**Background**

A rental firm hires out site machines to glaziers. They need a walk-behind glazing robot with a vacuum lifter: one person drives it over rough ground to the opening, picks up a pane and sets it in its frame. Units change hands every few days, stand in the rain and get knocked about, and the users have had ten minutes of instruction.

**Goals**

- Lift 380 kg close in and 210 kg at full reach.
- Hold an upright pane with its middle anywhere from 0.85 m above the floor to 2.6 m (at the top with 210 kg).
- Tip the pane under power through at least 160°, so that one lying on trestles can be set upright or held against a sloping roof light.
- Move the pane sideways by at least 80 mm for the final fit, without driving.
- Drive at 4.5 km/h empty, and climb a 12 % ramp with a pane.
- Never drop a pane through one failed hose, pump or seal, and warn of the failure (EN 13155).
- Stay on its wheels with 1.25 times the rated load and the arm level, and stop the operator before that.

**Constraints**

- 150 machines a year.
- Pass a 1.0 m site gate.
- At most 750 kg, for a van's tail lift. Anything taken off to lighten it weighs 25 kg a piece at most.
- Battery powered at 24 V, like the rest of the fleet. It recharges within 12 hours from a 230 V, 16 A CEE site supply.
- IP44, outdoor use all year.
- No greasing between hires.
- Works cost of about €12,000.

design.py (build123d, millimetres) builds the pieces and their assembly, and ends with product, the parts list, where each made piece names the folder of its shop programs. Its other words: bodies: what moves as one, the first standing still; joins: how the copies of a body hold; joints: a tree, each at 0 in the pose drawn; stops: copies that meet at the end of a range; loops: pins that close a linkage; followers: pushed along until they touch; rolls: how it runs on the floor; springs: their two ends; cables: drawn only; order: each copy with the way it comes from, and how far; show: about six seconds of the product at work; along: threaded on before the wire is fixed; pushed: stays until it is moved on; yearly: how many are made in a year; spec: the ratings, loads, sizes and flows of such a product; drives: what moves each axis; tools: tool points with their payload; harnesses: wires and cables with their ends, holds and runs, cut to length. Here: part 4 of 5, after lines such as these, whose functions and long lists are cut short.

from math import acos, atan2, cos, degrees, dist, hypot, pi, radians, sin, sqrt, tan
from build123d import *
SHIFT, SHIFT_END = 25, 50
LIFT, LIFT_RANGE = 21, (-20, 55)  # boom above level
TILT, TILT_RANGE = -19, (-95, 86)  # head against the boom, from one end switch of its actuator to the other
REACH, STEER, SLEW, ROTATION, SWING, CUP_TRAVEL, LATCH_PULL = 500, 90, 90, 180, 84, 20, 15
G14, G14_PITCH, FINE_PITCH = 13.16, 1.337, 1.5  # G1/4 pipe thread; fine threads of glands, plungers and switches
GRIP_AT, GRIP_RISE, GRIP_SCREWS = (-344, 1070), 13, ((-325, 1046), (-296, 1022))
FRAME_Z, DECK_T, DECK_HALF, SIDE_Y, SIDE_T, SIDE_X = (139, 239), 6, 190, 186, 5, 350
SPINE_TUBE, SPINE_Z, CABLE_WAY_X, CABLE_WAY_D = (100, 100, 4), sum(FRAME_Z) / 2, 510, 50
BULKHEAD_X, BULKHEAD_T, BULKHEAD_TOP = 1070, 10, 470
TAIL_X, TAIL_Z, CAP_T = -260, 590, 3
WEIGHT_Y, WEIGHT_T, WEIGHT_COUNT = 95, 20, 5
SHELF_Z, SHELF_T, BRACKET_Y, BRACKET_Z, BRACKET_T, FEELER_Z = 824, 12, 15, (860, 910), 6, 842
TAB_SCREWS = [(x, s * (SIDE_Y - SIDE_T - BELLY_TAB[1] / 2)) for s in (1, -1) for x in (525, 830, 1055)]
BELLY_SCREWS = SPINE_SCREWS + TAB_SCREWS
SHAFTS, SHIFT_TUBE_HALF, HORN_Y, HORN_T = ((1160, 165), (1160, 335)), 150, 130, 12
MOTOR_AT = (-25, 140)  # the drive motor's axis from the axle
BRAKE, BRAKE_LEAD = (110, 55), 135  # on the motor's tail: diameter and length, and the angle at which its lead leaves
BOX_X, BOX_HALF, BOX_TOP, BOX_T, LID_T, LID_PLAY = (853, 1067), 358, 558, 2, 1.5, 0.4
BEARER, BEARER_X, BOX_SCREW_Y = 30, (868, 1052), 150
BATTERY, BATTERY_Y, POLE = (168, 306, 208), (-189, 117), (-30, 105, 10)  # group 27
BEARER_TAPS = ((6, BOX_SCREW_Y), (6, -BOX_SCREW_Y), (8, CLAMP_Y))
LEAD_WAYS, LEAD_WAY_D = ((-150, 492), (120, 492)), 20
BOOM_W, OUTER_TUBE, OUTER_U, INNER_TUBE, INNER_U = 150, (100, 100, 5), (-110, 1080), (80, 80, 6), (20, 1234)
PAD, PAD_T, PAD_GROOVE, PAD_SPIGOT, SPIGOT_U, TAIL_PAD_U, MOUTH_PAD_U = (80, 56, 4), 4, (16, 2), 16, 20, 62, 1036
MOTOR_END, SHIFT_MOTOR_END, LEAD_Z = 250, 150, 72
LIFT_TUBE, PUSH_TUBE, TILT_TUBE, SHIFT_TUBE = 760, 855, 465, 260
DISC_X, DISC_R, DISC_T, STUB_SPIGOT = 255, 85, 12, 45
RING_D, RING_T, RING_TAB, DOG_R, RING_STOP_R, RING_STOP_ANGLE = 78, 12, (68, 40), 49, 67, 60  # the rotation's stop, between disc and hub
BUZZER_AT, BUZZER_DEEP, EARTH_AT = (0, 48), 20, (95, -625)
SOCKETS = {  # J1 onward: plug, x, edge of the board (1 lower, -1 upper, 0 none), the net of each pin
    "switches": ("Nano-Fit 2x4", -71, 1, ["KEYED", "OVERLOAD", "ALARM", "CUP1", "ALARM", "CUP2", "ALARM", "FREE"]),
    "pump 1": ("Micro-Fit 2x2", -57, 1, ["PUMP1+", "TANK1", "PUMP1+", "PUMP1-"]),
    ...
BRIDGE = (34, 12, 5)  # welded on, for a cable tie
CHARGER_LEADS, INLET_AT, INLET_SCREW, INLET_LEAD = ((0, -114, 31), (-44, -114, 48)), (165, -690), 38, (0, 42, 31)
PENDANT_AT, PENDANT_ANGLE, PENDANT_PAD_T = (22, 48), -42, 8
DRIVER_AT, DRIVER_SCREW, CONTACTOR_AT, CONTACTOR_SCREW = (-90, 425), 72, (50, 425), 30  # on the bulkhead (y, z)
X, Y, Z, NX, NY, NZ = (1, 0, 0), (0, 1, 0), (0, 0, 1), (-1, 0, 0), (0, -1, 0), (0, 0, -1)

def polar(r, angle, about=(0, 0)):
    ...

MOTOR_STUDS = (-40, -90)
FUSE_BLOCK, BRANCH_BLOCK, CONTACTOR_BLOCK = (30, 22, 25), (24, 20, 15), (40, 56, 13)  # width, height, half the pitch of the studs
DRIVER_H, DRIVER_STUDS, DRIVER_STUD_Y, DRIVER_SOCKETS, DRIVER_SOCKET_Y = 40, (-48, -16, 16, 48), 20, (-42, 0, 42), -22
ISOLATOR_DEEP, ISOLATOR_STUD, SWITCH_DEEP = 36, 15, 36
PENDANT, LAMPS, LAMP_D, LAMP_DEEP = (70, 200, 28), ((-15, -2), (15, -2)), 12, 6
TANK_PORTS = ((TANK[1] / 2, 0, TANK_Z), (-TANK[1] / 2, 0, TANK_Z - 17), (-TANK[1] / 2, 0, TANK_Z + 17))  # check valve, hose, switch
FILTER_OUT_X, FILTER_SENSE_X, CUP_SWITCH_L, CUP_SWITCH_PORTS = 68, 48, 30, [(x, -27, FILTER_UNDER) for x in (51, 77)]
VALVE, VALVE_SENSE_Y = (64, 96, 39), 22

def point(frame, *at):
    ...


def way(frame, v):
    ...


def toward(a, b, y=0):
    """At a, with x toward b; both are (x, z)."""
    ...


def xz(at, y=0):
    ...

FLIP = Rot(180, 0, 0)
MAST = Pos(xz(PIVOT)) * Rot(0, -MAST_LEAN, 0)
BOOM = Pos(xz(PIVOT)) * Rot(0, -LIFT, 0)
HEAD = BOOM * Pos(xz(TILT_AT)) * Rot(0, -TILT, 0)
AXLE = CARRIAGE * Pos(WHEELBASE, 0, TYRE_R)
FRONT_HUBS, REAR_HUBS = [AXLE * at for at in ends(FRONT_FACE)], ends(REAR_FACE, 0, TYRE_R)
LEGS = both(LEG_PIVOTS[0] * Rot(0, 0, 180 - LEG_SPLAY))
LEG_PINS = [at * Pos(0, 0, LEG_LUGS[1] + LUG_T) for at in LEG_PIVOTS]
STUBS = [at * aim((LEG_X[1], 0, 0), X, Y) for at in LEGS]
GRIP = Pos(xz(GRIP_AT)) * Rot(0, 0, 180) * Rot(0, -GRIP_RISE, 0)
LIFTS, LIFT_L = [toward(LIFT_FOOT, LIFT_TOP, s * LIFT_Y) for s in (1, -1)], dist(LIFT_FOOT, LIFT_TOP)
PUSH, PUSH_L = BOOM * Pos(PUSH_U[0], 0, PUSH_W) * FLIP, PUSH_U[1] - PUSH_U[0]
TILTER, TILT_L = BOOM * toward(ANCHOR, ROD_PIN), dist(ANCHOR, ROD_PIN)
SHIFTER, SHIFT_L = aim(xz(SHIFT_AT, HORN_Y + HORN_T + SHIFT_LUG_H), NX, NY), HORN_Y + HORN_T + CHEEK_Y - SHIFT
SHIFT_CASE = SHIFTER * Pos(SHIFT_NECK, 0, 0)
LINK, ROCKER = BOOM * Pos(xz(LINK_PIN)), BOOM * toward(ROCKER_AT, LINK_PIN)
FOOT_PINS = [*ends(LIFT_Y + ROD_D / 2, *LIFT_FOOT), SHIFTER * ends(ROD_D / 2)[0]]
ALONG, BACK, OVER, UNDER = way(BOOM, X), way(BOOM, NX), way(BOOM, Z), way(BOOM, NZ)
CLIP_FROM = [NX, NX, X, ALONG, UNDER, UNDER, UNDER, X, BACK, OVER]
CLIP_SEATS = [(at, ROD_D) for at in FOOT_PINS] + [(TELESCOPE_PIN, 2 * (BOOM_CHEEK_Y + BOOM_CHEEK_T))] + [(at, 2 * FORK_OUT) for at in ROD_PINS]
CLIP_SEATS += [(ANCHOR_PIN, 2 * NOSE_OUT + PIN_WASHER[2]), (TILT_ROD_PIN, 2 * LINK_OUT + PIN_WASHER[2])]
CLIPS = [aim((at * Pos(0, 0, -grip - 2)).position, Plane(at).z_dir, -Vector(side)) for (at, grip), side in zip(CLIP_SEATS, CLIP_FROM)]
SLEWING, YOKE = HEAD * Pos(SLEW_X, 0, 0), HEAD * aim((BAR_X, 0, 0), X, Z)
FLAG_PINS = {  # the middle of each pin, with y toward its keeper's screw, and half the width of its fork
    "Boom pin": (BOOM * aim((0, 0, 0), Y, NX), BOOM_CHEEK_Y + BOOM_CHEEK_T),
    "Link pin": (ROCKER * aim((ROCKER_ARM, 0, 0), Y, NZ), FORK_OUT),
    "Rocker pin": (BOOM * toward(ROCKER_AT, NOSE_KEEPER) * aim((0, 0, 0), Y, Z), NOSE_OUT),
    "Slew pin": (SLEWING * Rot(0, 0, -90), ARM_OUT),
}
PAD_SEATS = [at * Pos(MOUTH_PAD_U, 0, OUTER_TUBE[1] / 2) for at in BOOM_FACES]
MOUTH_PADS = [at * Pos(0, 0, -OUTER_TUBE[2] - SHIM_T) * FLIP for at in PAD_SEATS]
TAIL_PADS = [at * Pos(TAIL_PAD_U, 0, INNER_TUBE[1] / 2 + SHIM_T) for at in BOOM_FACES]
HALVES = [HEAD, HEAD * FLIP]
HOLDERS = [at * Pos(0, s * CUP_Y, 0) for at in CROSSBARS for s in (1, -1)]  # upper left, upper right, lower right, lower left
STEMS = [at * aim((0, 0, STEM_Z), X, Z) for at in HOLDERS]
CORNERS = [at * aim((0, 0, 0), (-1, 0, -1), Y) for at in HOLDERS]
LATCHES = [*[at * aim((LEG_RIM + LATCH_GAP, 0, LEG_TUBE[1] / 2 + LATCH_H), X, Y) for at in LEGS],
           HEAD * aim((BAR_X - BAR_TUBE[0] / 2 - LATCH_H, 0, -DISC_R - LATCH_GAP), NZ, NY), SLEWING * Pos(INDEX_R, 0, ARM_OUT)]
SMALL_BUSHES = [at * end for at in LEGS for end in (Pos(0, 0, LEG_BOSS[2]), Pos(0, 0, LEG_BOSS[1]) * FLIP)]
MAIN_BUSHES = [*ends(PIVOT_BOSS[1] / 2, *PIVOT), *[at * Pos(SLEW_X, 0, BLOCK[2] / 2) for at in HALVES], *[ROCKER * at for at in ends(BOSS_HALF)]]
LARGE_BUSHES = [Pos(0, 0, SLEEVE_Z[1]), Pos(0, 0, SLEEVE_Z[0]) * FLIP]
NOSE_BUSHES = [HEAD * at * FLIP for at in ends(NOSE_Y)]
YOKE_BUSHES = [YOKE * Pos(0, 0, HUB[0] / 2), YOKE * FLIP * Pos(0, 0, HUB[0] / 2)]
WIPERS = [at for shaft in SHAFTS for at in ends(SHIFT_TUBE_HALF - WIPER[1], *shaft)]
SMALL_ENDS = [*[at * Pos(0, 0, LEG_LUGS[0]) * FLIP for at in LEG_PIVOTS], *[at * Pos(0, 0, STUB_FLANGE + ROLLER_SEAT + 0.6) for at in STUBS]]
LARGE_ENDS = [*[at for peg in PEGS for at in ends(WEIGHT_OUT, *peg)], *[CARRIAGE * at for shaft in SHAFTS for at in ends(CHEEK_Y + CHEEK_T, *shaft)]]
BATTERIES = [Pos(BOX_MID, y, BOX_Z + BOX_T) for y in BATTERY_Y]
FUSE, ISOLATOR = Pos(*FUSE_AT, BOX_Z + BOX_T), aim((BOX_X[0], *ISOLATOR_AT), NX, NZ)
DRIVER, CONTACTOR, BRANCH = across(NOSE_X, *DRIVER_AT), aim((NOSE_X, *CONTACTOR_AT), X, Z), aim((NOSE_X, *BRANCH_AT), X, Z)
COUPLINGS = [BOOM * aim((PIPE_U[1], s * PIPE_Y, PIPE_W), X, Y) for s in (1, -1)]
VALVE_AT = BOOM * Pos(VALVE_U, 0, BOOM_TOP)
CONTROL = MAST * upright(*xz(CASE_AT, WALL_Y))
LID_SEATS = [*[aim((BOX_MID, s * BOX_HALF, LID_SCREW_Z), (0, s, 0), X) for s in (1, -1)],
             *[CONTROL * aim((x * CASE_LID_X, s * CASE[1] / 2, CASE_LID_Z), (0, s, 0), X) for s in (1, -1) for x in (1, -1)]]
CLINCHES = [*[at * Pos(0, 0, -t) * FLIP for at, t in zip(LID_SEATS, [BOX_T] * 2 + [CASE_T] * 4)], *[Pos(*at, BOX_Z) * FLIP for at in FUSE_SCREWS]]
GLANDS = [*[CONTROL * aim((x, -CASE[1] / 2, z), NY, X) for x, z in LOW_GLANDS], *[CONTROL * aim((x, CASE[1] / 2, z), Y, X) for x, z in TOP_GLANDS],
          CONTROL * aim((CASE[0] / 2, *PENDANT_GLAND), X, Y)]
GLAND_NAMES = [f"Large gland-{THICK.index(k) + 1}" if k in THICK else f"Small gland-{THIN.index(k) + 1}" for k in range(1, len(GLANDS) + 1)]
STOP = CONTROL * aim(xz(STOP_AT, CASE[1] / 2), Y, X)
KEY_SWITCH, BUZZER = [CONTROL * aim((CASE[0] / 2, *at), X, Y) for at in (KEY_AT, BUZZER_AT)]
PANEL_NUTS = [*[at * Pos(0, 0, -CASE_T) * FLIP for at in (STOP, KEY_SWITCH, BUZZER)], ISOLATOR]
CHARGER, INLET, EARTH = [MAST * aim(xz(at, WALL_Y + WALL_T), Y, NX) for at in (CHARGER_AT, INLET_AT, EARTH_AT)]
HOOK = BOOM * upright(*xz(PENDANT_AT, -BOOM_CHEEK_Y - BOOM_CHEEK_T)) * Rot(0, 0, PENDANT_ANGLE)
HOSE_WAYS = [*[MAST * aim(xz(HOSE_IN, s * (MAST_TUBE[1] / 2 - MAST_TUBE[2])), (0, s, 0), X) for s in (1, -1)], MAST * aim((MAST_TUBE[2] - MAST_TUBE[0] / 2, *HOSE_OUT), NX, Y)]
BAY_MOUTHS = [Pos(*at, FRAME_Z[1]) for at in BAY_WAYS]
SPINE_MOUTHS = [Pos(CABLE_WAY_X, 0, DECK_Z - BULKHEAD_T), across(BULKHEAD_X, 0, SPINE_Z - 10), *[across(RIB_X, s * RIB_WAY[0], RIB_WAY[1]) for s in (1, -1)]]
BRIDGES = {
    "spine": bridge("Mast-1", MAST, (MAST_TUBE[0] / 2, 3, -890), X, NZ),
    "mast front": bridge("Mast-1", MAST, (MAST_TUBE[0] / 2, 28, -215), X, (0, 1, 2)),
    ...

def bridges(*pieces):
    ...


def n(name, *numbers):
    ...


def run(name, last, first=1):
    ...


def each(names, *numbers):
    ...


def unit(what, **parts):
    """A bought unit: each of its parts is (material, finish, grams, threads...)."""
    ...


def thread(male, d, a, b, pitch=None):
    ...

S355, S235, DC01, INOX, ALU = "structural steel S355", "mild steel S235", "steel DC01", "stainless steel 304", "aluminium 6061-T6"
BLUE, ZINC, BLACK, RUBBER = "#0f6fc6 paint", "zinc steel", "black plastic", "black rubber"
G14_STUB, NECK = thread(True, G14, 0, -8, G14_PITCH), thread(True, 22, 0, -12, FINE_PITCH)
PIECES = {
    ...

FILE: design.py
    **unit("vacuum cup 300 for glass, EPDM lip bonded to an aluminium plate, M16", Cup_plate=(ALU, "aluminium", 850, thread(False, 16, 0, 22)), Cup_seal=("rubber EPDM", "#4c4d4f plastic", 750)),
    **unit("cable gland M16 x 1.5 for 4 to 8 mm, IP68", Small_gland=("PA6", BLACK, 9, thread(True, 16, 0, -8, FINE_PITCH))),
    **unit("cable gland M16 x 1.5 for 6 to 10 mm, IP68", Large_gland=("PA6", BLACK, 9, thread(True, 16, 0, -8, FINE_PITCH))),
    **unit("gland lock nut M16 x 1.5", Gland_nut=("PA6", BLACK, 2, thread(False, 16, 0, 5, FINE_PITCH))),
    **unit("emergency stop button 22 mm, latching, normally closed, 24 V 6 A", Stop_button=("PA6", "#c0281e plastic", 50, NECK)),
    **unit("key switch 22 mm, 24 V 6 A", Key_switch=("PA6", BLACK, 40, NECK)),
    **unit("panel buzzer 22 mm, 3 to 6 V 10 mA, 90 dB, IP65", Buzzer=("PA6", BLACK, 20, NECK)),
    **unit("flanged earthing weld stud M6", Earth_stud=(S235, "steel", 8)),
    **unit("panel nut M22 x 1.5", Panel_nut=("brass C360", "nickel", 10, thread(False, 22, 0, 5, FINE_PITCH))),
    **unit("battery charger 230 V to 24 V 12 A, earthed case, fused on both sides, IP65", Charger=(ALU, "#27408f paint", 1900)),
    **unit("wall inlet CEE 230 V 16 A, IP44", Mains_inlet=("PA6", "#1f5fb8 plastic", 220)),
    **unit("pendant with eight motion buttons, a speed button, a green and a red LED lamp of 20 mA, and a magnet back of 80 N, 24 V, IP65",
           Pendant=("ABS", "#1766b8 plastic", 350), Ready_lamp=("PC", "#27a844 plastic", 2), Warning_lamp=("PC", "#d42020 plastic", 2)),
    **unit("plunger limit switch 24 V 3 A, IP67", Overload_switch=("zinc", "#55585c paint", 150)),
    **unit("fuse holder with slow fuse 125 A 32 V, M6 studs", Main_fuse=("PA6", BLACK, 90)),
    **unit("fuse holder with slow fuse 35 A 32 V, M6 studs", Branch_fuse=("PA6", BLACK, 50)),
    **unit("battery isolator switch 24 V 150 A, M6 studs", Isolator=("PA6", "grey plastic", 130, thread(True, 22, 0, 8, FINE_PITCH))),
    **unit("four-quadrant traction controller 24 V, 140 A for a minute and then 70 A, with ramps, speed limit input, brake and contactor outputs", Traction_controller=(ALU, BLACK, 550)),
    **unit("contactor 24 V 150 A, M6 studs", Contactor=("PA6", BLACK, 200)),
    **unit("rubber grommet 20 x 2", Lead_grommet=("rubber EPDM", RUBBER, 2)),
    **unit("rubber grommet 20 x 6", Bay_grommet=("rubber EPDM", RUBBER, 3)),
    **unit("rubber grommet 50 x 10", Spine_grommet=("rubber EPDM", RUBBER, 9)),
    **unit("rubber grommet 32 x 5", Hose_grommet=("rubber EPDM", RUBBER, 4)),
    **unit("diaphragm vacuum pump 24 V 60 W, 32 l/min, -85 kPa", Vacuum_pump=(ALU, "aluminium", 1500)),
    **unit("vacuum reserve tank 0.9 l, three G1/4 ports", Vacuum_tank=(ALU, "aluminium", 650, *[thread(False, G14, at, (at[0] * 0.9, *at[1:]), G14_PITCH) for at in TANK_PORTS])),
    **unit("check valve G1/4 to hose 8", Check_valve=("brass C360", "nickel", 35, G14_STUB)),
    **unit("vacuum switch G1/4, on at -65 and off at -75 kPa, 24 V", Vacuum_switch=("brass C360", "brass", 70, G14_STUB)),
    **unit("vacuum switch G1/4, normally open, closed beyond -60 kPa, gold contacts", Cup_switch=("brass C360", BLACK, 45, G14_STUB)),
    **unit("push-on fitting G1/4 to hose 8, with barb and union nut", Hose_fitting=("brass C360", "nickel", 20, G14_STUB)),
    **unit("reducing union, cutting ring for pipe 12, barb and union nut for hose 8", Pipe_coupling=("brass C360", "brass", 50)),
    **unit("twin vacuum filter for hose 8, with two separate gauges that each have a port for hose 4 and one G1/4",
           Twin_filter=(ALU, "#d9d9d4 plastic", 360, *[thread(False, G14, at, (*at[:2], at[2] + 11), G14_PITCH) for at in CUP_SWITCH_PORTS])),
    **unit("twin 3/2 lever valve for vacuum, with detent, release catch, a gauge port on each outlet and a gold contact that is closed at release",
           Vacuum_valve=(ALU, "#55585c paint", 520), Valve_lever=(INOX, "stainless steel", 70)),
}
PIECES["Bearer"]["threads"] = [thread(False, d, (x, 0, BEARER / 2), (x, 0, BEARER / 2 - 2 * d)) for d, x in BEARER_TAPS]

BODIES = {
    "carriage": each("Shift shaft, Carriage cheek, Axle seat, Hood side", 1, 2) + each("Hood post, Hood screw, Axle bolt", 1, 2, 3, 4) + n("Shift lug", 2, 3)
    + each("Transaxle, Hood top") + each("Large washer, Large end screw", 5, 6, 7, 8) + n("Rod pin", 4) + n("Pin clip", 8),
    "frame": each("Mast, Pivot boss, Tail beam, Steering sleeve, Stop peg, Spine, Deck, Belly plate, Bulkhead, Left horn, Right horn, Shift lug, Lift beam, Feeler shelf, "
                  "Switch bracket, Charger wall, Charger roof, Battery tray, Battery rear wall, Battery front wall, "
                  "Battery lid, Battery clamp, Control case, Control lid, Lid seal, Battery nest, Control board, Stop button, Key switch, Charger, Mains inlet, Overload switch, "
                  "Main fuse, Isolator, Traction controller, Contactor, Branch fuse, Twin filter, Buzzer, Earth stud")
    + each("Mast cap, Weight peg, Frame side, Frame rib, Shift sleeve, Beam cap, Bearer, Lower leg lug, Upper leg lug, Leg pin, Battery, Clamp rod, Clamp nut, Main bush, "
           "Small washer, Small end screw, Switch screw, Lead grommet, Bay grommet, Vacuum pump, Vacuum tank, Check valve, Vacuum switch, Hose fitting, Filter screw, "
           "Cup switch, Large bush, Foot lug", 1, 2)
    + each("Peg collar, Tray screw, Large washer, Large end screw, Case screw, Shift bush, Shift wiper, Spine grommet, Panel nut", 1, 2, 3, 4) + run("Hose grommet", 3)
    + each("Lid screw, Belly tab, Charger screw", *range(1, 7)) + each("Standoff, Board screw", *range(1, 8)) + each("Clinch nut, Unit screw, Bay screw, Belly screw", *range(1, 9))
    + run("Counterweight", 2 * WEIGHT_COUNT) + GLAND_NAMES + run("Gland nut", len(GLANDS)),
    "shift case": each("Shift actuator motor, Shift actuator tube") + each("Foot pin, Pin clip", 3),
    "shift rod": n("Shift actuator rod"),
    "steering": each("Spindle, Rear axle, Stop plate, Tiller foot, Tiller dowel, Tiller strap, Tiller head, Belly button, Feeler bolt, Spring seat, Overload spring")
    + each("Feeler nut, Tiller side, Throttle wing, Bearing spacer", 1, 2) + each("Tiller screw, Bearing inner ring", 1, 2, 3, 4) + each("Axle washer, Axle nut", 3, 4),
    "boom": each("Outer boom, Boom cap, Boom pin, Keeper, Keeper screw, Lift saddle, Telescope pin, Strap block, Tube strap, Lifting eye, Pendant pad, Pendant, Ready lamp, Warning lamp, "
                 "Telescope actuator motor, Telescope actuator tube, Vacuum valve")
    + each("Cheek packer, Boom cheek, Cheek boss, Strap screw, Pipe post, Vacuum pipe, Rod pin, Valve screw, Pipe coupling", 1, 2)
    + each("Rod lug, Mouth pad, Pad seat, Pad shim, Pad peg, Pad washer, Pad screw", 1, 2, 3, 4) + n("Pin clip", 4, 5, 6),
    "valve lever": n("Valve lever"),
    "inner boom": each("Inner boom, Nose wall, Nose box, Nose cap, Telescope actuator rod, Anchor fork, Anchor pin, Pin washer, Rocker pin") + each("Nose plate, Nose boss, Nose bush, Push lug", 1, 2)
    + run("Tail pad", 4) + run("Nose screw", 3) + run("Pad shim", 8, 5) + each("Rod pin, Keeper, Keeper screw", 3) + n("Pin clip", 7, 9),
    "tilt case": each("Tilt actuator motor, Tilt actuator tube, Tilt actuator eye"),
    "tilt rod": n("Tilt actuator rod"),
    "rocker": n("Rocker", 1, 2) + each("Lever boss, Link pin") + n("Main bush", 5, 6) + each("Keeper, Keeper screw", 2),
    "link": each("Tilt link, Tilt rod pin") + each("Link cheek, Link bush", 1, 2) + n("Pin washer", 2) + n("Pin clip", 10),
    "knuckle": each("Left knuckle cheek, Right knuckle cheek, Slew block, Slew sector, Crank pin") + each("Trunnion, Trunnion bolt, Crank screw", 1, 2) + n("Main bush", 3, 4),
    "slew arms": each("Slew arm, Rotation stop screw", 1, 2) + each("Slew pin, Eye bolt, Index disc, Yoke stub, Yoke washer, Slew plunger body, Slew stop screw")
    + n("Axle nut", 5) + each("Keeper, Keeper screw", 4),
    "stop ring": n("Stop ring"),
    "yoke": n("Yoke hub") + each("Yoke bar, Yoke bush, Bar plug, Bar stop screw, Crossbar, Crossbar channel, Channel back, Crossbar nut, Crossbar knob", 1, 2)
    + each("Latch lug, Plunger body, Rotation stop screw", 3)
    + each("Crossbar plug, End stop screw, End stop nut, Slider, Slider nut, Slider knob, Stem guide, Guide pin, Cup spring", 1, 2, 3, 4),
}
for body, pieces in {"frame": ("Mast", "Bulkhead", "Spine"), "steering": ("Tiller foot", "Tiller side"), "boom": ("Outer boom",), "inner boom": ("Nose plate",)}.items():
    BODIES[body] += n("Tie bridge", *bridges(*pieces))
SIDES, LATCH_NAMES = ("left", "right"), ("left leg latch", "right leg latch", "rotation latch", "slew latch")
PLUNGERS = [*[each("Plunger pin, Plunger body", k) for k in (1, 2, 3)], each("Slew plunger pin, Slew plunger body")]
for k, side in enumerate(SIDES, 1):
    BODIES |= {
        f"{side} drive wheel": each("Half shaft, Front hub, Hub key, Axle washer, Axle nut, Rim, Tyre", k) + run("Wheel bolt", 4 * k, 4 * k - 3),
        f"{side} rear wheel": each("Rear hub, Hub cap", k) + each("Rim, Tyre", k + 2) + n("Bearing outer ring", 2 * k - 1, 2 * k) + run("Wheel bolt", 4 * k + 8, 4 * k + 5),
        f"{side} leg": each("Leg, Leg boss, Latch lug, Plunger body, Roller stub", k) + n("Small bush", 2 * k - 1, 2 * k) + each("Small washer, Small end screw", k + 2),
        f"{side} roller": n("Roller", k),
        f"{side} lift case": each("Lift actuator motor, Lift actuator tube, Lift actuator wiper, Foot pin, Pin clip", k),
        f"{side} lift rod": n("Lift actuator rod", k),
    }
for k, latch in enumerate(LATCH_NAMES, 1):
    BODIES |= {latch: PLUNGERS[k - 1][:1], f"cup {k}": each("Cup stem, Cup plate, Cup seal", k) + n("Hose fitting", k + 2)}


def joint(name, kind, on, moves, frame, axis, span=None, **more):
    return {"name": name, "type": kind, "on": on, "moves": moves, "at": list(frame.position), "axis": way(frame, axis), **({"range": list(span)} if span else {}), **more}


# Crossbars and cup sliders are set by their hand screws, and the tiller's wings and belly button move inside their unit; none is a joint here
# The spindle floats 4 in its bushes. Once the tail bears on it with less than the overload spring's force, the spring lifts the tail and frees the
# overload switch, with the rear wheels still loaded. The upper feeler nut sets that force. Only the spindle's turn is a joint here
JOINTS = [
    joint("side shift", "slide", "carriage", "frame", Pos(xz(SHAFTS[0])), Y, (SHIFT - SHIFT_END, SHIFT + SHIFT_END)),
    joint("steering", "hinge", "frame", "steering", Pos(0, 0, TAIL_Z), Z, (-STEER, STEER), holds_by="hand"),
    joint("lift", "hinge", "frame", "boom", BOOM, NY, [a - LIFT for a in LIFT_RANGE]),
    joint("telescope", "slide", "boom", "inner boom", BOOM * Pos(MOUTH_PAD_U, 0, BOOM_W), X, (0, REACH)),
    joint("tilt", "hinge", "inner boom", "knuckle", HEAD, NY, [a - TILT for a in TILT_RANGE]),
    joint("slew", "hinge", "knuckle", "slew arms", SLEWING, Z, (-SLEW, SLEW), after={"slew latch": LATCH_PULL}, holds_by=["Slew plunger pin-1", "Slew sector-1"]),
    joint("rotation", "hinge", "slew arms", "yoke", YOKE, Z, (-ROTATION, ROTATION), after={"rotation latch": LATCH_PULL}, holds_by=["Plunger pin-3", "Index disc-1"]),
    joint("stop ring", "hinge", "slew arms", "stop ring", HEAD * Pos(DISC_X + DISC_T + RING_T / 2, 0, 0), X),
    joint("rocker", "hinge", "inner boom", "rocker", ROCKER, NY),
    joint("link", "hinge", "rocker", "link", LINK, NY),
    joint("tilt case", "hinge", "inner boom", "tilt case", TILTER, NY),
    joint("tilt rod", "slide", "tilt case", "tilt rod", TILTER * Pos(TILT_TUBE, 0, 0), X),
    joint("shift case", "hinge", "frame", "shift case", SHIFTER, Y),
    joint("shift rod", "slide", "shift case", "shift rod", SHIFTER * Pos(SHIFT_TUBE, 0, 0), X),
    joint("vacuum lever", "hinge", "boom", "valve lever", VALVE_AT * Pos(0, 0, VALVE[2]), Z, (0, 45), holds_by=["Valve lever-1", "Vacuum valve-1"]),
]
for k, (side, s) in enumerate(zip(SIDES, (1, -1))):
    JOINTS += [
        joint(f"{side} drive wheel", "hinge", "carriage", f"{side} drive wheel", FRONT_HUBS[k], (0, 0, s)),
        joint(f"{side} rear wheel", "hinge", "steering", f"{side} rear wheel", REAR_HUBS[k], (0, 0, s)),
        joint(f"{side} leg", "hinge", "frame", f"{side} leg", LEGS[k], (0, 0, -s), (0, SWING), after={f"{side} leg latch": LATCH_PULL}, holds_by=each("Plunger pin, Upper leg lug", k + 1)),
        joint(f"{side} roller", "hinge", f"{side} leg", f"{side} roller", STUBS[k], Z),
        joint(f"{side} lift case", "hinge", "frame", f"{side} lift case", LIFTS[k], NY),
        joint(f"{side} lift rod", "slide", f"{side} lift case", f"{side} lift rod", LIFTS[k] * Pos(LIFT_TUBE, 0, 0), X),
    ]
JOINTS += [joint(name, "slide", on, name, at, Z, (0, LATCH_PULL), holds_by=plunger)
           for name, on, at, plunger in zip(LATCH_NAMES, ("left leg", "right leg", "yoke", "slew arms"), LATCHES, PLUNGERS)]
JOINTS += [joint(f"cup {k}", "slide", "yoke", f"cup {k}", at, NZ, (0, CUP_TRAVEL)) for k, at in enumerate(STEMS, 1)]


def joined(how, to, *lists):
    return [[copy, to, how] for copies_ in lists for copy in copies_]


# Welds are MAG fillets, stitched on sheet. The earth stud is shot on with a stud gun, and masked for coating.
JOINS = [
    *joined("weld", "Mast-1", each("Mast cap, Pivot boss, Tail beam, Spine, Deck, Feeler shelf, Switch bracket, Charger wall"), n("Weight peg", 2), n("Peg collar", 3, 4)),
    *joined("weld", "Tail beam-1", n("Mast cap", 2), each("Steering sleeve, Stop peg, Weight peg"), n("Peg collar", 1, 2)),
    *joined("weld", "Deck-1", each("Spine, Lift beam, Bulkhead"), each("Frame side, Frame rib, Bearer", 1, 2)), *joined("weld", "Spine-1", n("Frame rib", 1, 2)),
    *joined("weld", "Bulkhead-1", each("Spine, Left horn, Right horn"), n("Frame side", 1, 2)),
    *joined("weld", "Left horn-1", n("Shift sleeve", 1, 2), n("Shift lug")), *joined("weld", "Right horn-1", n("Shift sleeve", 1, 2)),
    *joined("weld", "Lift beam-1", each("Beam cap, Foot lug", 1, 2)), *joined("weld", "Charger wall-1", each("Charger roof, Earth stud")),
    *joined("weld", "Spindle-1", each("Rear axle, Stop plate")), *joined("press", "Tiller foot-1", n("Tiller dowel")), *joined("press", "Spindle-1", n("Tiller dowel")),
    *joined("weld", "Carriage cheek-2", n("Shift lug", 2, 3)), *joined("weld", "Battery tray-1", each("Battery rear wall, Battery front wall")),
    *joined("weld", "Outer boom-1", each("Boom cap, Lift saddle, Strap block, Lifting eye"), each("Cheek packer, Pipe post", 1, 2), run("Pad seat", 4)),
    *[[f"Pad peg-{k}", into, "press"] for k in range(1, 5) for into in ("Outer boom-1", f"Mouth pad-{k}")],
    *joined("weld", "Lift saddle-1", run("Rod lug", 4)), *[[f"Keeper-{k}", f"{pin}-1", "weld"] for k, pin in enumerate(FLAG_PINS, 1)],
    *joined("weld", "Boom cheek-2", n("Pendant pad")), *joined("magnet", "Pendant pad-1", n("Pendant")),
    *joined("weld", "Inner boom-1", each("Nose plate, Push lug", 1, 2)), *joined("weld", "Nose wall-1", each("Inner boom, Nose box"), each("Nose plate, Push lug", 1, 2)),
    *joined("weld", "Nose box-1", n("Nose plate", 1, 2), n("Nose cap")), *joined("weld", "Nose cap-1", n("Nose plate", 1, 2)),
    *joined("weld", "Lever boss-1", n("Rocker", 1, 2)), *joined("weld", "Tilt link-1", n("Link cheek", 1, 2)), *joined("weld", "Anchor fork-1", n("Nose plate", 1, 2)),
    *joined("weld", "Slew block-1", each("Left knuckle cheek, Right knuckle cheek, Slew sector")), *joined("weld", "Index disc-1", n("Slew arm", 1, 2), n("Yoke stub")),
    *joined("weld", "Yoke hub-1", n("Yoke bar", 1, 2)), *joined("weld", "Yoke bar-2", n("Latch lug", 3)),
    *joined("press", "Pivot boss-1", n("Main bush", 1, 2)), *joined("press", "Tilt link-1", n("Link bush", 1, 2)), *joined("press", "Slew block-1", n("Main bush", 3, 4)),
    *joined("press", "Steering sleeve-1", n("Large bush", 1, 2)), *joined("press", "Yoke hub-1", n("Yoke bush", 1, 2)), *joined("press", "Lever boss-1", n("Main bush", 5, 6)),
    # Nuts and standoffs are clinched: the sheet flows into their undercut
    *joined("press", "Battery tray-1", n("Clinch nut", 1, 2, 7, 8)), *joined("press", "Control case-1", run("Clinch nut", 6, 3), run("Standoff", 7)),
    *joined("glue", "Control lid-1", n("Lid seal")), *joined("snap", "Battery front wall-1", n("Lead grommet", 1, 2)), *joined("snap", "Mast-1", run("Hose grommet", 3)),
    *joined("snap", "Deck-1", n("Bay grommet", 1, 2)), *joined("snap", "Spine-1", n("Spine grommet")), *joined("snap", "Bulkhead-1", n("Spine grommet", 2)),
    *[[f"Tie bridge-{k}", on, "weld"] for k, (on, _) in enumerate(BRIDGES.values(), 1)],
]
for k in (1, 2):
    two = (2 * k - 1, 2 * k)
    JOINS += [
        *joined("weld", f"Frame side-{k}", each("Lower leg lug, Upper leg lug, Frame rib", k), run("Belly tab", 3 * k, 3 * k - 2)),
        *joined("weld", f"Leg-{k}", each("Leg boss, Latch lug, Roller stub", k)),
        *joined("press", f"Leg boss-{k}", n("Small bush", *two)), *joined("press", f"Shift sleeve-{k}", each("Shift bush, Shift wiper", *two)),
        *joined("weld", f"Tiller side-{k}", each("Tiller foot, Tiller strap")), *joined("snap", f"Frame rib-{k}", n("Spine grommet", k + 2)),
        *joined("weld", f"Nose plate-{k}", n("Nose boss", k)), *joined("press", f"Nose boss-{k}", n("Nose bush", k)),
        *joined("press", f"Rear hub-{k}", n("Bearing outer ring", *two), n("Hub cap", k)),
        *joined("weld", f"Carriage cheek-{k}", n("Axle seat", k), n("Hood post", k, k + 2)), *joined("weld", "Hood top-1", n("Hood side", k)),
        *joined("weld", f"Boom cheek-{k}", each("Cheek packer, Cheek boss", k)), *joined("weld", f"Vacuum pipe-{k}", n("Pipe post", 1, 2)),
        *joined("press", f"Vacuum pipe-{k}", n("Pipe coupling", k)),  # its nut presses a cutting ring into the pipe
        *joined("press", f"Yoke bar-{k}", n("Bar plug", k)), *joined("press", f"Crossbar-{k}", n("Crossbar plug", *two)),  # held by their ribs
        *joined("weld", f"Crossbar-{k}", each("Crossbar channel, Crossbar nut", k)), *joined("weld", f"Crossbar channel-{k}", n("Channel back", k)),
        *[join for j in two for join in joined("weld", f"Slider-{j}", each("Slider nut, Stem guide", j)) + joined("press", f"Stem guide-{j}", n("Guide pin", j))],
        *[[f"Cup seal-{j}", f"Cup plate-{j}", "glue"] for j in two],  # vulcanised on by the cup's maker
    ]


def put(what, side=None, travel=60):
    return {"put": [what] if isinstance(what, str) else what, **({"from": list(side), "travel": travel} if side else {})}


def group(name, *steps):
    return {"group": name, "steps": list(steps)}


def axial(name, places, numbers, travel=40):
    """Each copy comes in along its own axis."""
    return [put(f"{name}-{k}", way(places[k - 1], Z), travel) for k in numbers]


def sideways(name, left, right, travel=60):
    return [put(n(name, *left), Y, travel), put(n(name, *right), NY, travel)]


def capped(size, *numbers):
    places = {"Small": SMALL_ENDS, "Large": LARGE_ENDS}[size]
    return axial(f"{size} washer", places, numbers, 25) + axial(f"{size} end screw", places, numbers, 35)


def pinned(name, k):
    seat = k - 1 + {"Foot pin": 0, "Telescope pin": len(FOOT_PINS), "Rod pin": len(FOOT_PINS) + 1, "Anchor pin": len(CLIPS) - 2, "Tilt rod pin": len(CLIPS) - 1}[name]
    at, grip = CLIP_SEATS[seat]
    washer = [put(f"Pin washer-{seat + 3 - len(CLIPS)}", way(at, NZ), 15)] * (seat >= len(CLIPS) - 2)
    return [put(f"{name}-{k}", way(at, Z), grip + 8), *washer, put(f"Pin clip-{seat + 1}", CLIP_FROM[seat], 30)]


def kept(pin):
    k, (at, half) = list(FLAG_PINS).index(pin) + 1, FLAG_PINS[pin]
    return [group(pin.lower(), put(f"{pin}-1"), put(f"Keeper-{k}", way(at, Z))), put(f"@{pin.lower()}", way(at, Z), 2 * half + 20), put(f"Keeper screw-{k}", way(at, Z))]


def slid_in(copy, k):
    """Into the boom's mouth, with the inner boom run out a little."""
    inner = each("Inner boom, Anchor fork, Nose wall, Nose box, Nose cap") + each("Nose plate, Nose boss, Nose bush, Push lug", 1, 2) + run("Tail pad", 4) + run("Pad shim", 8, 5) + n("Tie bridge", *bridges("Nose plate"))
    return {"put": [copy], "path": [[90 * c for c in ALONG], [15 * c for c in way(PAD_SEATS[k - 1], Z)]], "aside": {piece: [100 * c for c in ALONG] for piece in inner}}


def bridged(*pieces):
    return axial("Tie bridge", [at * Rot(-90, 0, 0) for _, at in BRIDGES.values()], bridges(*pieces), 15)


def whole(name, k=1):
    return each(f"{name} actuator motor, {name} actuator tube, {name} actuator rod" + {"Lift": ", Lift actuator wiper", "Tilt": ", Tilt actuator eye"}.get(name, ""), k)


UP_MAST, AHEAD, BEHIND, HEAD_UP, HEAD_DOWN = way(MAST, Z), way(HEAD, X), way(HEAD, NX), way(HEAD, Z), way(HEAD, NZ)
OUT = (Y, NY)
ORDER = [
    # three small weldments go onto the mill to have their bush seats bored; the later seams lie 50 or more from the seats
    put("Mast-1"), put("Pivot boss-1", Y, 120), put("Mast cap-1", UP_MAST),
    group("tail", put("Tail beam-1"), put("Mast cap-2", NX), put("Steering sleeve-1", NZ, 270)),
    group("horns", put("Left horn-1"), put("Shift lug-1", Y), put(n("Shift sleeve", 1, 2), NY), put("Right horn-1", NY)),
    # the frame is welded in a jig and coated, and its bushes are drawn in with a threaded bar
    put("@tail", NX), put("Stop peg-1", NZ), put(n("Weight peg", 1, 2), Y, 260), *sideways("Peg collar", (1, 3), (2, 4), 160),
    put("Spine-1", X), put("Deck-1", X, 200), put("Bulkhead-1", X), *sideways("Frame rib", [1], [2], 150), *sideways("Frame side", [1], [2]),
    put(run("Belly tab", len(TAB_SCREWS)), NZ), put("@horns", X),
    *sideways("Lower leg lug", [1], [2]), *sideways("Upper leg lug", [1], [2]),
    put("Lift beam-1", Z), *sideways("Beam cap", [1], [2]), put(n("Foot lug", 1, 2), Z), put(n("Bearer", 1, 2), Z, 250),
    put("Feeler shelf-1", NX), put("Switch bracket-1", NX), put("Charger wall-1", X), put("Charger roof-1", UP_MAST), put("Earth stud-1", Y),
    *bridged("Mast", "Bulkhead", "Spine"),
    *axial("Bay grommet", BAY_MOUTHS, (1, 2), 15), *axial("Spine grommet", SPINE_MOUTHS, range(1, 5), 20),
    *axial("Main bush", MAIN_BUSHES, (1, 2)), *axial("Large bush", LARGE_BUSHES, (1, 2)), *axial("Shift bush", WIPERS, range(1, 5)), *axial("Shift wiper", WIPERS, range(1, 5)),
    *axial("Hose grommet", HOSE_WAYS, (1, 2, 3), 15),
    # steering
    group("spindle", put("Rear axle-1"), put("Spindle-1", Z), put("Stop plate-1", Z, 340)), put("@spindle", NZ, 340),
    group("tiller", put("Tiller foot-1"), put("Tiller side-1", Y), *bridged("Tiller foot", "Tiller side"), put("Tiller strap-1", NY), put("Tiller side-2", NY),
          put(each("Tiller head, Belly button") + n("Throttle wing", 1, 2), way(GRIP, (1, 0, 0.3)), 120), *sideways("Tiller screw", (1, 3), (2, 4))),
    {"put": ["@tiller"], "path": [[0, 0, 51], [-120, 0, 0]]}, put("Tiller dowel-1", Y),
    group("overload spring", put("Spring seat-1"), put("Overload spring-1", Z)), put("@overload spring", Y), put(n("Feeler nut", 1, 2), Y), put("Feeler bolt-1", Z, 170),
]
for k, out in enumerate(OUT, 1):
    inward = OUT[2 - k]
    ORDER += [
        group(f"rear hub {k}", put(f"Rear hub-{k}"), put(each("Bearing inner ring, Bearing outer ring", 2 * k - 1), inward), put(f"Bearing spacer-{k}", out, 90),
              put(each("Bearing inner ring, Bearing outer ring", 2 * k), out)),
        put(f"@rear hub {k}", out, 120), put(f"Axle washer-{k + 2}", out), put(f"Axle nut-{k + 2}", out), put(f"Hub cap-{k}", out),
        put(each("Rim, Tyre", k + 2), out, 170), put(run("Wheel bolt", 4 * k + 8, 4 * k + 5), out, 100),
        # outrigger
        group(f"leg {k}", put(f"Leg-{k}"), put(f"Leg boss-{k}", way(LEGS[k - 1], Z), 80), put(f"Latch lug-{k}", way(LEGS[k - 1], Z)), *axial("Roller stub", STUBS, [k]),
              *axial("Small bush", SMALL_BUSHES, (2 * k - 1, 2 * k)), *axial("Roller", STUBS, [k], 90), *capped("Small", k + 2)),
        put(f"@leg {k}", way(LEGS[k - 1], X), 120), *axial("Leg pin", LEG_PINS, [k], 100), *capped("Small", k),
        put(each("Plunger body, Plunger pin", k), way(LATCHES[k - 1], Z)),
        group(f"cheek {k}", put(f"Carriage cheek-{k}"), put(f"Axle seat-{k}", NZ), put(n("Hood post", k, k + 2), out), *[put(n("Shift lug", 2, 3), Y)] * (k == 2)),
        # vacuum bay
        group(f"tank {k}", put(f"Vacuum tank-{k}"), put(f"Check valve-{k}", X), put(f"Hose fitting-{k}", NX), put(f"Vacuum switch-{k}", NX)),
        put(f"@tank {k}", NZ, 120), put(f"Vacuum pump-{k}", NZ, 120),
    ]
ORDER += [
    put(run("Bay screw", 8), NZ, 120), put(each("Traction controller, Contactor, Branch fuse"), X, 170), put(run("Unit screw", 6), X, 170),
    # side shift and drive axle
    {"put": whole("Shift"), "path": [[0, -46, 0], [170, 0, 0]]}, *pinned("Foot pin", 3), put(n("Shift shaft", 1, 2), Y, 400), put("@cheek 1", Y), put("@cheek 2", NY, 80),
    *capped("Large", 5, 6, 7, 8), *pinned("Rod pin", 4), {"put": n("Transaxle") + n("Half shaft", 1, 2), "path": [[0, 0, -1], [200, 0, 0]]}, put(run("Axle bolt", 4), NZ, 110),
    put(n("Hub key", 1, 2), X, 20), *sideways("Front hub", [1], [2], 100), *sideways("Axle washer", [1], [2]), *sideways("Axle nut", [1], [2]),
    put(each("Rim, Tyre"), Y, 170), put(each("Rim, Tyre", 2), NY, 170), *sideways("Wheel bolt", range(1, 5), range(5, 9), 100),
    # boom
    group("inner boom", put("Inner boom-1"), put("Nose wall-1", ALONG), put("Nose box-1", ALONG), put("Nose cap-1", ALONG), put(n("Push lug", 1, 2), UNDER),
          put("Nose plate-1", Y), put("Anchor fork-1", OVER), put("Nose plate-2", NY),
          *sideways("Nose boss", [1], [2]), *bridged("Nose plate"), *axial("Nose bush", NOSE_BUSHES, (1, 2), 20),
          *axial("Pad shim", MOUTH_PADS + TAIL_PADS, range(5, 9)), *axial("Tail pad", TAIL_PADS, range(1, 5))),
    group("boom", put("Outer boom-1"), put("Boom cap-1", BACK), put("Strap block-1", UNDER), *bridged("Outer boom"), *axial("Pad seat", PAD_SEATS, range(1, 5)), *sideways("Cheek packer", [1], [2]),
          put("Boom cheek-1", Y), put("Cheek boss-1", UNDER), put("Boom cheek-2", NY), put("Cheek boss-2", UNDER),
          put("Pendant pad-1", NY), put(each("Lift saddle, Lifting eye") + n("Pipe post", 1, 2), OVER), put(n("Rod lug", 2, 3), UNDER, 110), put(n("Rod lug", 1, 4), UNDER, 110),
          put(n("Vacuum pipe", 1, 2), ALONG, 1150),
          put(each("Vacuum valve, Valve lever"), BACK, 100), put(n("Valve screw", 1, 2), OVER),
          put("@inner boom", ALONG, 1100), *[slid_in(f"{piece}-{k}", k) for k in range(1, 5) for piece in ("Mouth pad", "Pad shim")],
          *axial("Pad peg", PAD_SEATS, range(1, 5), 25), *axial("Pad washer", PAD_SEATS, range(1, 5), 20), *axial("Pad screw", PAD_SEATS, range(1, 5), 130), *axial("Pipe coupling", COUPLINGS, (1, 2), 60),
          put(whole("Telescope"), UNDER, 190), *pinned("Telescope pin", 1), *pinned("Rod pin", 3), put("Tube strap-1", UNDER, 90), *sideways("Strap screw", [1], [2])),
    put("@boom", OVER, 220), *kept("Boom pin"),
    *[step for k in (1, 2) for step in (put(whole("Lift", k), way(LIFTS[0], NZ), 60), *pinned("Foot pin", k), *pinned("Rod pin", k))],
    # head
    group("rocker", put("Lever boss-1"), *sideways("Rocker", [1], [2]), *axial("Main bush", MAIN_BUSHES, (5, 6))),
    group("link", put("Tilt link-1"), *sideways("Link cheek", [1], [2]), put(n("Link bush", 1, 2), Y)),
    group("knuckle", put("Slew block-1"), put(each("Left knuckle cheek, Right knuckle cheek"), BEHIND), put("Slew sector-1", HEAD_UP), *axial("Main bush", MAIN_BUSHES, (3, 4)),
          put("@link", BEHIND, 120), put("Crank pin-1", Y, 90), put(n("Crank screw", 1, 2), HEAD_UP), put("@rocker", way(ROCKER, NX), 120), *kept("Link pin")),
    put("@knuckle", OVER, 320), *kept("Rocker pin"), *sideways("Trunnion", [1], [2]), *sideways("Trunnion bolt", [1], [2]), *sideways("Nose screw", [1], (2, 3)),
    put(whole("Tilt"), OVER, 130), *pinned("Anchor pin", 1), *pinned("Tilt rod pin", 1),
    group("slew arms", put("Index disc-1"), put("Yoke stub-1", AHEAD), put(n("Slew arm", 1, 2), BEHIND), put("Slew stop screw-1", HEAD_DOWN, 30),
          put(n("Rotation stop screw", 1, 2), AHEAD)),
    put("@slew arms", AHEAD, 120), *kept("Slew pin"), put("Eye bolt-1", HEAD_UP), put(PLUNGERS[3][::-1], HEAD_UP),
    group("yoke", put("Yoke hub-1"), put("Yoke bar-1", HEAD_UP), put("Yoke bar-2", HEAD_DOWN), put("Latch lug-3", BEHIND), *axial("Yoke bush", YOKE_BUSHES, (1, 2)),
          put("Bar plug-1", HEAD_UP), put("Bar plug-2", HEAD_DOWN), put("Rotation stop screw-3", BEHIND)),
    put("Stop ring-1", AHEAD, 130), put("@yoke", AHEAD, 130), put("Yoke washer-1", AHEAD), put("Axle nut-5", AHEAD), put(each("Plunger body, Plunger pin", 3), HEAD_DOWN),
]
for k in (1, 2):
    ORDER += [group(f"crossbar {k}", put(f"Crossbar-{k}"), put(f"Crossbar nut-{k}", AHEAD), put(f"Crossbar channel-{k}", BEHIND), put(f"Channel back-{k}", BEHIND)),
              put(f"@crossbar {k}", way(HALVES[k - 1], Z), 360), put(f"Crossbar knob-{k}", BEHIND, 100), put(f"Bar stop screw-{k}", BEHIND)]

for k, out in enumerate((Y, NY, NY, Y), 1):
    ORDER += [group(f"holder {k}", put(f"Slider-{k}"), *axial("Slider nut", CORNERS, [k]), put(f"Stem guide-{k}", way(HOLDERS[k - 1], Z)), put(f"Cup stem-{k}", BEHIND, 150),
                    put(f"Guide pin-{k}", way(HOLDERS[k - 1], Z), 15), put(f"Cup spring-{k}", AHEAD, 100), put(each("Cup plate, Cup seal", k), AHEAD), put(f"Hose fitting-{k + 2}", BEHIND)),
              put(f"@holder {k}", out, 320), *axial("Slider knob", CORNERS, [k]), put(f"Crossbar plug-{k}", out), put(f"End stop screw-{k}", AHEAD), put(f"End stop nut-{k}", BEHIND)]
ORDER += [
    # electrics
    put(each("Overload switch, Twin filter"), NY, 90), put(each("Switch screw, Filter screw", 1, 2), NY, 70),
    {"put": n("Cup switch", 1, 2), "path": [[0, 0, -10], [0, -60, 0]]},
    group("control box", put("Control case-1"), *axial("Clinch nut", CLINCHES, range(3, 7), 15), put(run("Standoff", 7), Y, 20),
          *[put(name, way(at, Z), 40) for name, at in zip(GLAND_NAMES, GLANDS)], *[put(f"Gland nut-{k}", way(at, NZ), 15) for k, at in enumerate(GLANDS, 1)],
          put("Control board-1", NY, 110), put(run("Board screw", 7), NY, 110), put("Stop button-1", way(STOP, Z)), put("Key switch-1", way(KEY_SWITCH, Z)),
          put("Buzzer-1", way(BUZZER, Z)), *axial("Panel nut", PANEL_NUTS, (1, 2, 3))),
    put("@control box", NY, 120), put(run("Case screw", 4), NY, 110), put(each("Charger, Mains inlet"), Y, 90), put(run("Charger screw", 6), Y, 90), put(each("Pendant, Ready lamp, Warning lamp"), NY),
    group("battery box", put("Battery tray-1"), put("Battery rear wall-1", NX), put("Battery front wall-1", X), put("Battery nest-1", Z, 300), *axial("Clinch nut", CLINCHES, (1, 2, 7, 8), 15),
          put(n("Lead grommet", 1, 2), X, 15), put("Main fuse-1", Z, 300), put(n("Unit screw", 7, 8), Z, 300), put("Isolator-1", X), put("Panel nut-4", NX)),
    put("@battery box", Z, 220), put(run("Tray screw", 4), Z, 300), put(n("Clamp rod", 1, 2), Z, 320), put("Battery-1", Z, 300), put("Battery-2", Z, 300),
    put("Battery clamp-1", Z, 90), put(n("Clamp nut", 1, 2), Z, 90),
    # covers and ballast
    put("Belly plate-1", NZ), put(run("Belly screw", len(BELLY_SCREWS)), NZ), group("control lid", put("Control lid-1"), put("Lid seal-1", Y, 30)), put("@control lid", NY),
    group("hood", put("Hood top-1"), *sideways("Hood side", [1], [2])), put("@hood", Z, 420), *sideways("Hood screw", (1, 3), (2, 4)),
    put("Battery lid-1", Z), *axial("Lid screw", LID_SEATS, range(1, 7), 25),
    *[step for k in range(WEIGHT_COUNT) for step in sideways("Counterweight", [2 * k + 1], [2 * k + 2], 120)], *capped("Large", 1, 2, 3, 4),
]


# ================================================================ wiring and hoses
# Rails   B+      two 12 V batteries in series, main fuse 125 A, isolator: contactor and traction controller (62 A, 140 for a minute)
#         +24V    slow branch fuse 35 A, to J3: bridge fuse 25 A, pump fuses 2 x 5 A, logic fuse 3 A, alarm fuse 1 A; the charger feeds it at J8 (12 A, fused 15), with the isolator on
#         KEYED   key switch, J14: 5 V converter (1 A), 12 V for the gate drivers, overload switch, pendant
#         ALARM   5 V from a converter of its own on +24V, without the key, backed by 1 F: cup switches and the valve lever's contact (J1), buzzer (J16)
#         RUN     stop button, J13: coils of the relays, the tiller, and the traction controller's key input
#         +24V_M  bridge fuse, relay 30 A: five PWM half bridges with reversing relays and both leads fused, one motion at a time (20 A at most). The stop drops relay, contactor and brake coil
#         230 V   inlet to charger only; its earth goes to the charger's case and to a stud on the frame
# Loads   drive motor, brake, contactor coil    traction controller, commanded from J10    Motor lead 1 and 2, Brake, Contactor coil
#         lift actuators, 10 A each             J9 and J7, with 5 V and two Hall inputs    Lift 1, Lift 2
#         telescope 10 A, tilt 13 A             J11 and J12                                Boom
#         side shift 6 A                        J5                                         Chassis
#         pumps 2.5 A, tank switches            J2 and J6; they run without key or logic   Pump 1, Pump 2
#         throttle, belly switch                J4                                         Tiller
#         overload, cup and lever switches      J1; an open circuit is the alarm           Tiller
#         nine buttons, green and red lamp      J15                                        Pendant
# With the valve lever at grip and either cup switch open, transistors alone sound the buzzer, light the red lamp and bar raising and running out.
# The board's firmware ramps each motion, and runs it at a quarter of its speed unless the speed button is held. It zeroes the lifts' counts where their
# end switches cut the current, and trims the leading one. It allows only retraction in overload, and lights the green lamp only with both cup switches closed.
# It bars driving while the charger or an actuator runs, and holds the drive to 1.5 km/h while the lever is at grip. The firmware itself is left out
HOSE_D, SENSE_HOSE_D, COIL_D, HERE = 8, 4, 58, Pos()
COLOURS = ("brown", "blue", "black", "grey", "white", "green", "yellow", "pink", "red", "violet", "orange", "turquoise")


def led(frame, *points):
    return [point(frame, *at) for at in points]


def end(on, by, frame, at, out, **more):
    return {"on": on, "by": by, "at": point(frame, *at), "out": way(frame, out), **more}


def ring(on, frame, at, out, stud=Z, d=6):
    return end(on, f"ring M{d}", frame, at, out, row=way(frame, stud))


def socket(name):
    edge = SOCKETS[name][2]
    return {"board": "Control board-1", "ref": f"J{list(SOCKETS).index(name) + 1}", "fitted_in_place": True, "out": way(CONTROL, (0, -edge, 0) if edge else Z),
            "keyed": "on each edge of the board only the two lifts and the two pumps have like plugs, and these may change places; none reaches the other edge"}


def gland(k):
    return {"by": GLAND_NAMES[k - 1], "at": point(GLANDS[k - 1], 0, 0, 8.5), "along": way(GLANDS[k - 1], Z)}


def ties(bundle, *names):
    return {name: {"tie": f"Tie bridge-{list(BRIDGES).index(name) + 1}", "at": point(BRIDGES[name][1], 0, BRIDGE[1] + bundle / 2, 0), "along": way(BRIDGES[name][1], X)} for name in names}


def cable(kind, d, name, to, *amps):
    """From the board's socket of that name, a core on each pin that is used."""
    used = [(net, pin) for pin, net in enumerate(SOCKETS[name][3], 1) if net]
    return {"kind": kind, "d": d, "from": name, "to": to,
            "cores": [[net, str(pin), str(k + 1), COLOURS[k], amps[min(k, len(amps) - 1)]] for k, (net, pin) in enumerate(used)]}


def hose(a, b, colour="black", d=HOSE_D):
    return {"kind": f"{colour} PU hose", "d": d, "from": a, "to": b}


def harness(name, ends, runs, holds=None, **conductors):
    return {"name": name, "after": "Clamp nut-2", "ends": ends, "holds": holds or {}, "runs": runs, **conductors}


def heavy(name, net, size, amps, a, b, *via):
    return harness(name, {"a": a, "b": b}, [["a", *via, "b"]], wires=[[net, "a.1", "b.1", size, amps]])


def outlet(name, frame, k=1, length=MOTOR_END):
    return end(f"{name} actuator motor-{k}", "lead", frame, (length + 10, 0, LEAD_Z), X)


def pole(k, s, out):
    return ring(f"Battery-{k}", BATTERIES[k - 1], (POLE[0], s * POLE[1], BATTERY[2] + POLE[2]), out, d=8)


def stud(on, frame, block, s, out, over=0):
    return ring(on, frame, (s * block[2], 0, block[1] + over), out)


def driver_stud(k, out, over=0):
    return ring("Traction controller-1", DRIVER, (DRIVER_STUDS[k], DRIVER_STUD_Y, DRIVER_H + over), out)


def driver_socket(k, plug):
    return end("Traction controller-1", plug, DRIVER, (DRIVER_SOCKETS[k], DRIVER_SOCKET_Y, DRIVER_H), Z, row=way(DRIVER, X))


def coil(turns, *middle):
    """Points and directions of a helix about a curve that hangs from the nose."""
    line, steps = Spline(*middle), 4 * turns
    rings = [Plane(line @ (k / steps), x_dir=(line % (k / steps)).cross(Vector(Y)), z_dir=line % (k / steps)) for k in range(steps + 1)]
    places = [BOOM * at.location * Rot(0, 0, 90 * k + 180 * (middle[0][1] > 0)) for k, at in enumerate(rings)]
    return [["inner boom", point(at, COIL_D / 2, 0, 0), way(at, (0, pi * COIL_D, line.length / turns))] for at in places]


RED, DARK = "25 mm2 flex red", "25 mm2 flex black"
HARNESSES = [
    heavy("Battery link", "MID", DARK, 70, pole(1, 1, Y), pole(2, -1, NY), 77),
    heavy("Battery plus", "BAT+", RED, 70, pole(2, 1, (1, 1, 0)), stud("Main fuse-1", FUSE, FUSE_BLOCK, 1, X), 315, [1005, 300, 470], [1025, 313, 345]),
    heavy("Fuse lead", "FUSED", RED, 70, stud("Main fuse-1", FUSE, FUSE_BLOCK, -1, NX), ring("Isolator-1", ISOLATOR, (ISOLATOR_STUD, 0, -ISOLATOR_DEEP), X, NZ), 155, [868, 313, 335]),
    heavy("Isolator lead", "B+", RED, 70, ring("Isolator-1", ISOLATOR, (-ISOLATOR_STUD, 0, -ISOLATOR_DEEP), (-1, 1, 0), NZ), stud("Contactor-1", CONTACTOR, CONTACTOR_BLOCK, 1, (1, -1, 0)),
          450, [895, 220, 505], [950, 135, 496], [BOX_X[1], *LEAD_WAYS[1]], [1120, 100, 482]),
    heavy("Battery minus", "GND", DARK, 70, pole(1, -1, (1, 1, 0)), driver_stud(0, Y), 285, [1015, -175, 496], [BOX_X[1], *LEAD_WAYS[0]], [1110, -142, 484]),
    heavy("Contactor lead", "DRIVE+", RED, 62, stud("Contactor-1", CONTACTOR, CONTACTOR_BLOCK, -1, (1, 3, 0)), driver_stud(3, (3, -1, 0)), 81),
    heavy("Branch lead", "B+", RED, 25, stud("Contactor-1", CONTACTOR, CONTACTOR_BLOCK, 1, (-1, -4, 0), 4), stud("Branch fuse-1", BRANCH, BRANCH_BLOCK, 1, Y), 103),
    *[heavy(f"Motor lead {k}", f"M{k}", DARK, 62, driver_stud(k, Y), ring("Transaxle-1", AXLE, (MOTOR_AT[0], y, MOTOR_AT[1] + 66), NX),
            235, [1160, DRIVER_AT[0] + DRIVER_STUDS[k] + 10, 492], [1230, y + 10, 460]) for k, y in zip((2, 1), MOTOR_STUDS)],
    harness("Brake", {"a": driver_socket(0, "Mini-Fit 2x1"), "b": end("Transaxle-1", "lead", AXLE, xz(polar(BRAKE[0] / 2, BRAKE_LEAD, MOTOR_AT), -130), xz(polar(1, BRAKE_LEAD)))},
            [{"via": ["a", 185, [1205, -125, 440], "b"], "cover": "sleeve"}], wires=[["BRAKE+", "a.1", "b.1", "0.75 mm2 flex red", 1], ["BRAKE-", "a.2", "b.2", "0.75 mm2 flex black", 1]]),
    harness("Contactor coil", {"a": driver_socket(2, "Mini-Fit 2x2"), "b": end("Contactor-1", "lead", CONTACTOR, (-16, CONTACTOR_BLOCK[0] / 2, 20), Y)},
            [["a", 120, [1148, -30, 392], [1112, 0, 396], "b"]], wires=[["COIL+", "a.1", "b.1", "0.5 mm2 red", 0.4], ["COIL-", "a.2", "b.2", "0.5 mm2 black", 0.4]]),
    harness("Chassis",
            {**{name: socket(name) for name in ("supply", "shift", "traction")}, "actuator": outlet("Shift", SHIFT_CASE, length=SHIFT_MOTOR_END), "controller": driver_socket(1, "Mini-Fit 2x4"),
             "plus": stud("Branch fuse-1", BRANCH, BRANCH_BLOCK, -1, (-1, 3, 0)), "minus": driver_stud(0, (-2, -1, 0), 4)},
            [["supply", 105, "g2", 172, "spine"], ["shift", 123, "g3", 186, "spine"], ["traction", 120, "g10", 235, "spine"],
             {"via": ["spine", 795, [CABLE_WAY_X, 0, FRAME_Z[1]], [600, 0, 165], [950, 0, 160], [BULKHEAD_X, 0, SPINE_Z - 10], "way"], "cover": "braid"},
             ["way", 175, [1118, -100, 212], "actuator"], ["way", 150, [1098, -104, 205], "bulkhead"],
             ["bulkhead", 260, [1115, -112, 360], [1175, -115, 372], [1185, -80, 398], "controller"], ["bulkhead", 175, [1095, -80, 355], "fuse", 155, [1098, 100, 380], "plus"],
             ["bulkhead", 195, [1108, -118, 360], [1126, -165, 400], "minus"]],
            {"g2": gland(2), "g3": gland(3), "g10": gland(10), **ties(16, "spine", "way"), **ties(12, "bulkhead"), **ties(6, "fuse")},
            wires=[["GND", "supply.1", "minus.1", "AWG12 silicone black", 25], ["+24V", "supply.2", "plus.1", "AWG12 silicone red", 25]],
            cables=[cable("2x1 cable", 6.6, "shift", "actuator", 6), cable("7x0.5 cable", 7, "traction", "controller", 1.5, 0.1)]),
    harness("Tiller",
            {"tiller": socket("tiller"), "switches": socket("switches"), "head": end("Tiller head-1", "lead", toward(*GRIP_SCREWS), (dist(*GRIP_SCREWS) + 14, 0, 0), X),
             "cores": {"by": "strip", "at": [150, -65, 820], "along": [-3, 0, 2], "body": "frame"}, "overload": end("Overload switch-1", "lead", HERE, (0, -BRACKET_Y, 876), NY),
             "lever": end("Vacuum valve-1", "lead", VALVE_AT, (-VALVE[0] / 2, 0, 12), NX),
             **{f"cup {k}": end(f"Cup switch-{k}", "lead", Pos(at) * FLIP, (0, 0, CUP_SWITCH_L), Z) for k, at in enumerate(CUP_SWITCH_PORTS, 1)}},
            [["tiller", 120, "g7", 195, [440, -45, 425], "mast foot"], ["switches", 122, "g6", 175, [415, -48, 425], "mast foot"], ["mast foot", 222, [335, -68, 580], "mast side"],
             ["mast side", 425, [140, -85, 690], [0, -90, 700], "tiller foot", 260, [-195, 15, 760], "tiller arm", 143, "head"], ["mast side", 160, "mast rear", 47, "cores"],
             *[{"via": ["cores", *via], "cover": "sleeve"} for via in ((200, [25, -60, 865], "overload"), (132, [70, -47, 844], "cup 1"), (105, [95, -38, 848], "cup 2"))],
             {"via": ["cores", 200, [118, -60, 880], "mast top", 520, [20, -36, 1050], [-95, -30, 1130], [-110, -20, 1240], "lever"], "cover": "sleeve"}],
            {"g6": gland(6), "g7": gland(7), **ties(13, "mast foot", "mast side"), **ties(7, "tiller foot", "tiller arm", "mast rear"), **ties(5, "mast top")},
            cables=[cable("5x0.5 robot cable", 6.6, "tiller", "head", 0.1), cable("8x0.34 cable", 6.8, "switches", "cores", 0.1)],
            wires=[[net, f"cores.{k + 1}", f"{('overload', 'cup 1', 'cup 2', 'lever')[k // 2]}.{k % 2 + 1}", "0.34 mm2 flex " + COLOURS[k], 0.1] for k, net in enumerate(SOCKETS["switches"][3])]),
    harness("Boom",
            {"telescope": socket("telescope"), "tilt": socket("tilt"), "pusher": outlet("Telescope", PUSH), "tilter": outlet("Tilt", TILTER)},
            [["tilt", 93, "g11", 118, "mast front"], ["telescope", 88, "g12", 128, "mast front"], {"via": ["mast front", 600, *led(BOOM, (110, 90, -50), (250, 85, 65)), "boom 1"], "cover": "braid"},
             ["boom 1", 205, *led(BOOM, (465, 38, 35)), "pusher"],
             ["boom 1", 181, "boom 2", 181, "boom 3", 181, "boom 4", 1070, *led(BOOM, (1040, 50, 10), (1095, 58, -150), (1010, 72, -250), (945, 86, -150), (1040, 86, 5)), "nose",
              190, *led(BOOM, (1265, 64, 222)), "nose arm", 265, *led(BOOM, (1080, 35, 355)), "tilter"]],
            {"g11": gland(11), "g12": gland(12), **ties(14, "mast front", "boom 1"), **ties(7, "boom 2", "boom 3", "boom 4", "nose", "nose arm")},
            cables=[cable("2x1.5 robot cable", 7, "telescope", "pusher", 10), cable("2x1.5 robot cable", 7, "tilt", "tilter", 13)]),
    harness("Pendant", {"pendant": socket("pendant"), "grip": end("Pendant-1", "lead", HOOK, (0, -6 - PENDANT[1], PENDANT_PAD_T + PENDANT[2] / 2), NY)},
            [["pendant", 125, *led(CONTROL, (25, 85, 62)), "g", 950, [545, -55, 800], [482, -82, 725], [400, -84, 665], [280, -86, 640], [171, -88, 700], [107, -85, 813], "grip"]], {"g": gland(13)},
            cables=[cable("12x0.25 grey robot cable", 7, "pendant", "grip", 0.1)]),
    harness("Charger", {"charger": socket("charger"), "output": end("Charger-1", "lead", CHARGER, CHARGER_LEADS[1], NY)},
            [["charger", 100, "g", 305, *led(MAST, (212, 50, -790), (218, 88, -730)), "output"]], {"g": gland(4)}, cables=[cable("3x2.5 silicone cable", 9, "charger", "output", 12, 12, 0.1)]),
    harness("Mains", {"a": end("Mains inlet-1", "lead", INLET, INLET_LEAD, Y), "b": end("Charger-1", "lead", CHARGER, CHARGER_LEADS[0], NY)}, [["a", 50, "b"]],
            cables=[{"kind": "3x1.5 rubber mains cable", "d": 8.5, "from": "a", "to": "b",
                     "cores": [["L", "1", "1", "brown", 2], ["N", "2", "2", "blue", 2], ["PE", "3", "3", "green-yellow", 0]]}]),
    harness("Earth", {"a": end("Mains inlet-1", "lead", INLET, (20, 30, 14), Y), "b": ring("Earth stud-1", EARTH, (0, 0, 4), NX)}, [["a", 65, "b"]],
            wires=[["PE", "a.1", "b.1", "1.5 mm2 600 V green-yellow"]]),
    harness("Buzzer", {"a": socket("buzzer"), "b": end("Buzzer-1", "lead", BUZZER, (0, 0, -BUZZER_DEEP), NZ)}, [["a", 85, "b"]],
            wires=[[net, f"a.{k}", f"b.{k}", "0.5 mm2 " + COLOURS[k - 1], 0.1] for k, net in enumerate(SOCKETS["buzzer"][3], 1)]),
    *[harness(on, {"a": socket(name), "b": end(f"{on}-1", "ferrule", at, (0, 0, -SWITCH_DEEP), NZ, row=way(at, X), pitch=9)}, [["a", 90, "b"]],
              wires=[[net, f"a.{k}", f"b.{k}", "0.5 mm2 " + colour, 2] for k, net in enumerate(SOCKETS[name][3], 1)])
      for name, on, at, colour in (("stop", "Stop button", STOP, "yellow"), ("key", "Key switch", KEY_SWITCH, "red"))],
]
COILED_HOSES = []
COILS = {  # finish, turns, middle line, tee and its direction, and the way to each of its two cups, which lie diagonally opposite
    "red": ("#8e1f33 plastic", 10, [(1215, 135, 130), (1240, 150, -20), (1296, 140, -108), (1406, 125, -130)], (1637, 161, -52), X,
            {1: [590, (1810, 215, 270)], 3: [720, (1700, 40, -170), (1620, -200, -330)]}),
    "dark blue": ("#1b2c55 plastic", 8, [(1207, -135, 120), (1165, -150, -24), (1110, -100, -171)], (1220, 150, -190), (3, 1, 0),
                  {2: [1150, (1410, 135, -10), (1530, 70, 205), (1690, -130, 320)], 4: [690, (1330, 190, -300), (1400, 215, -400)]}),
}
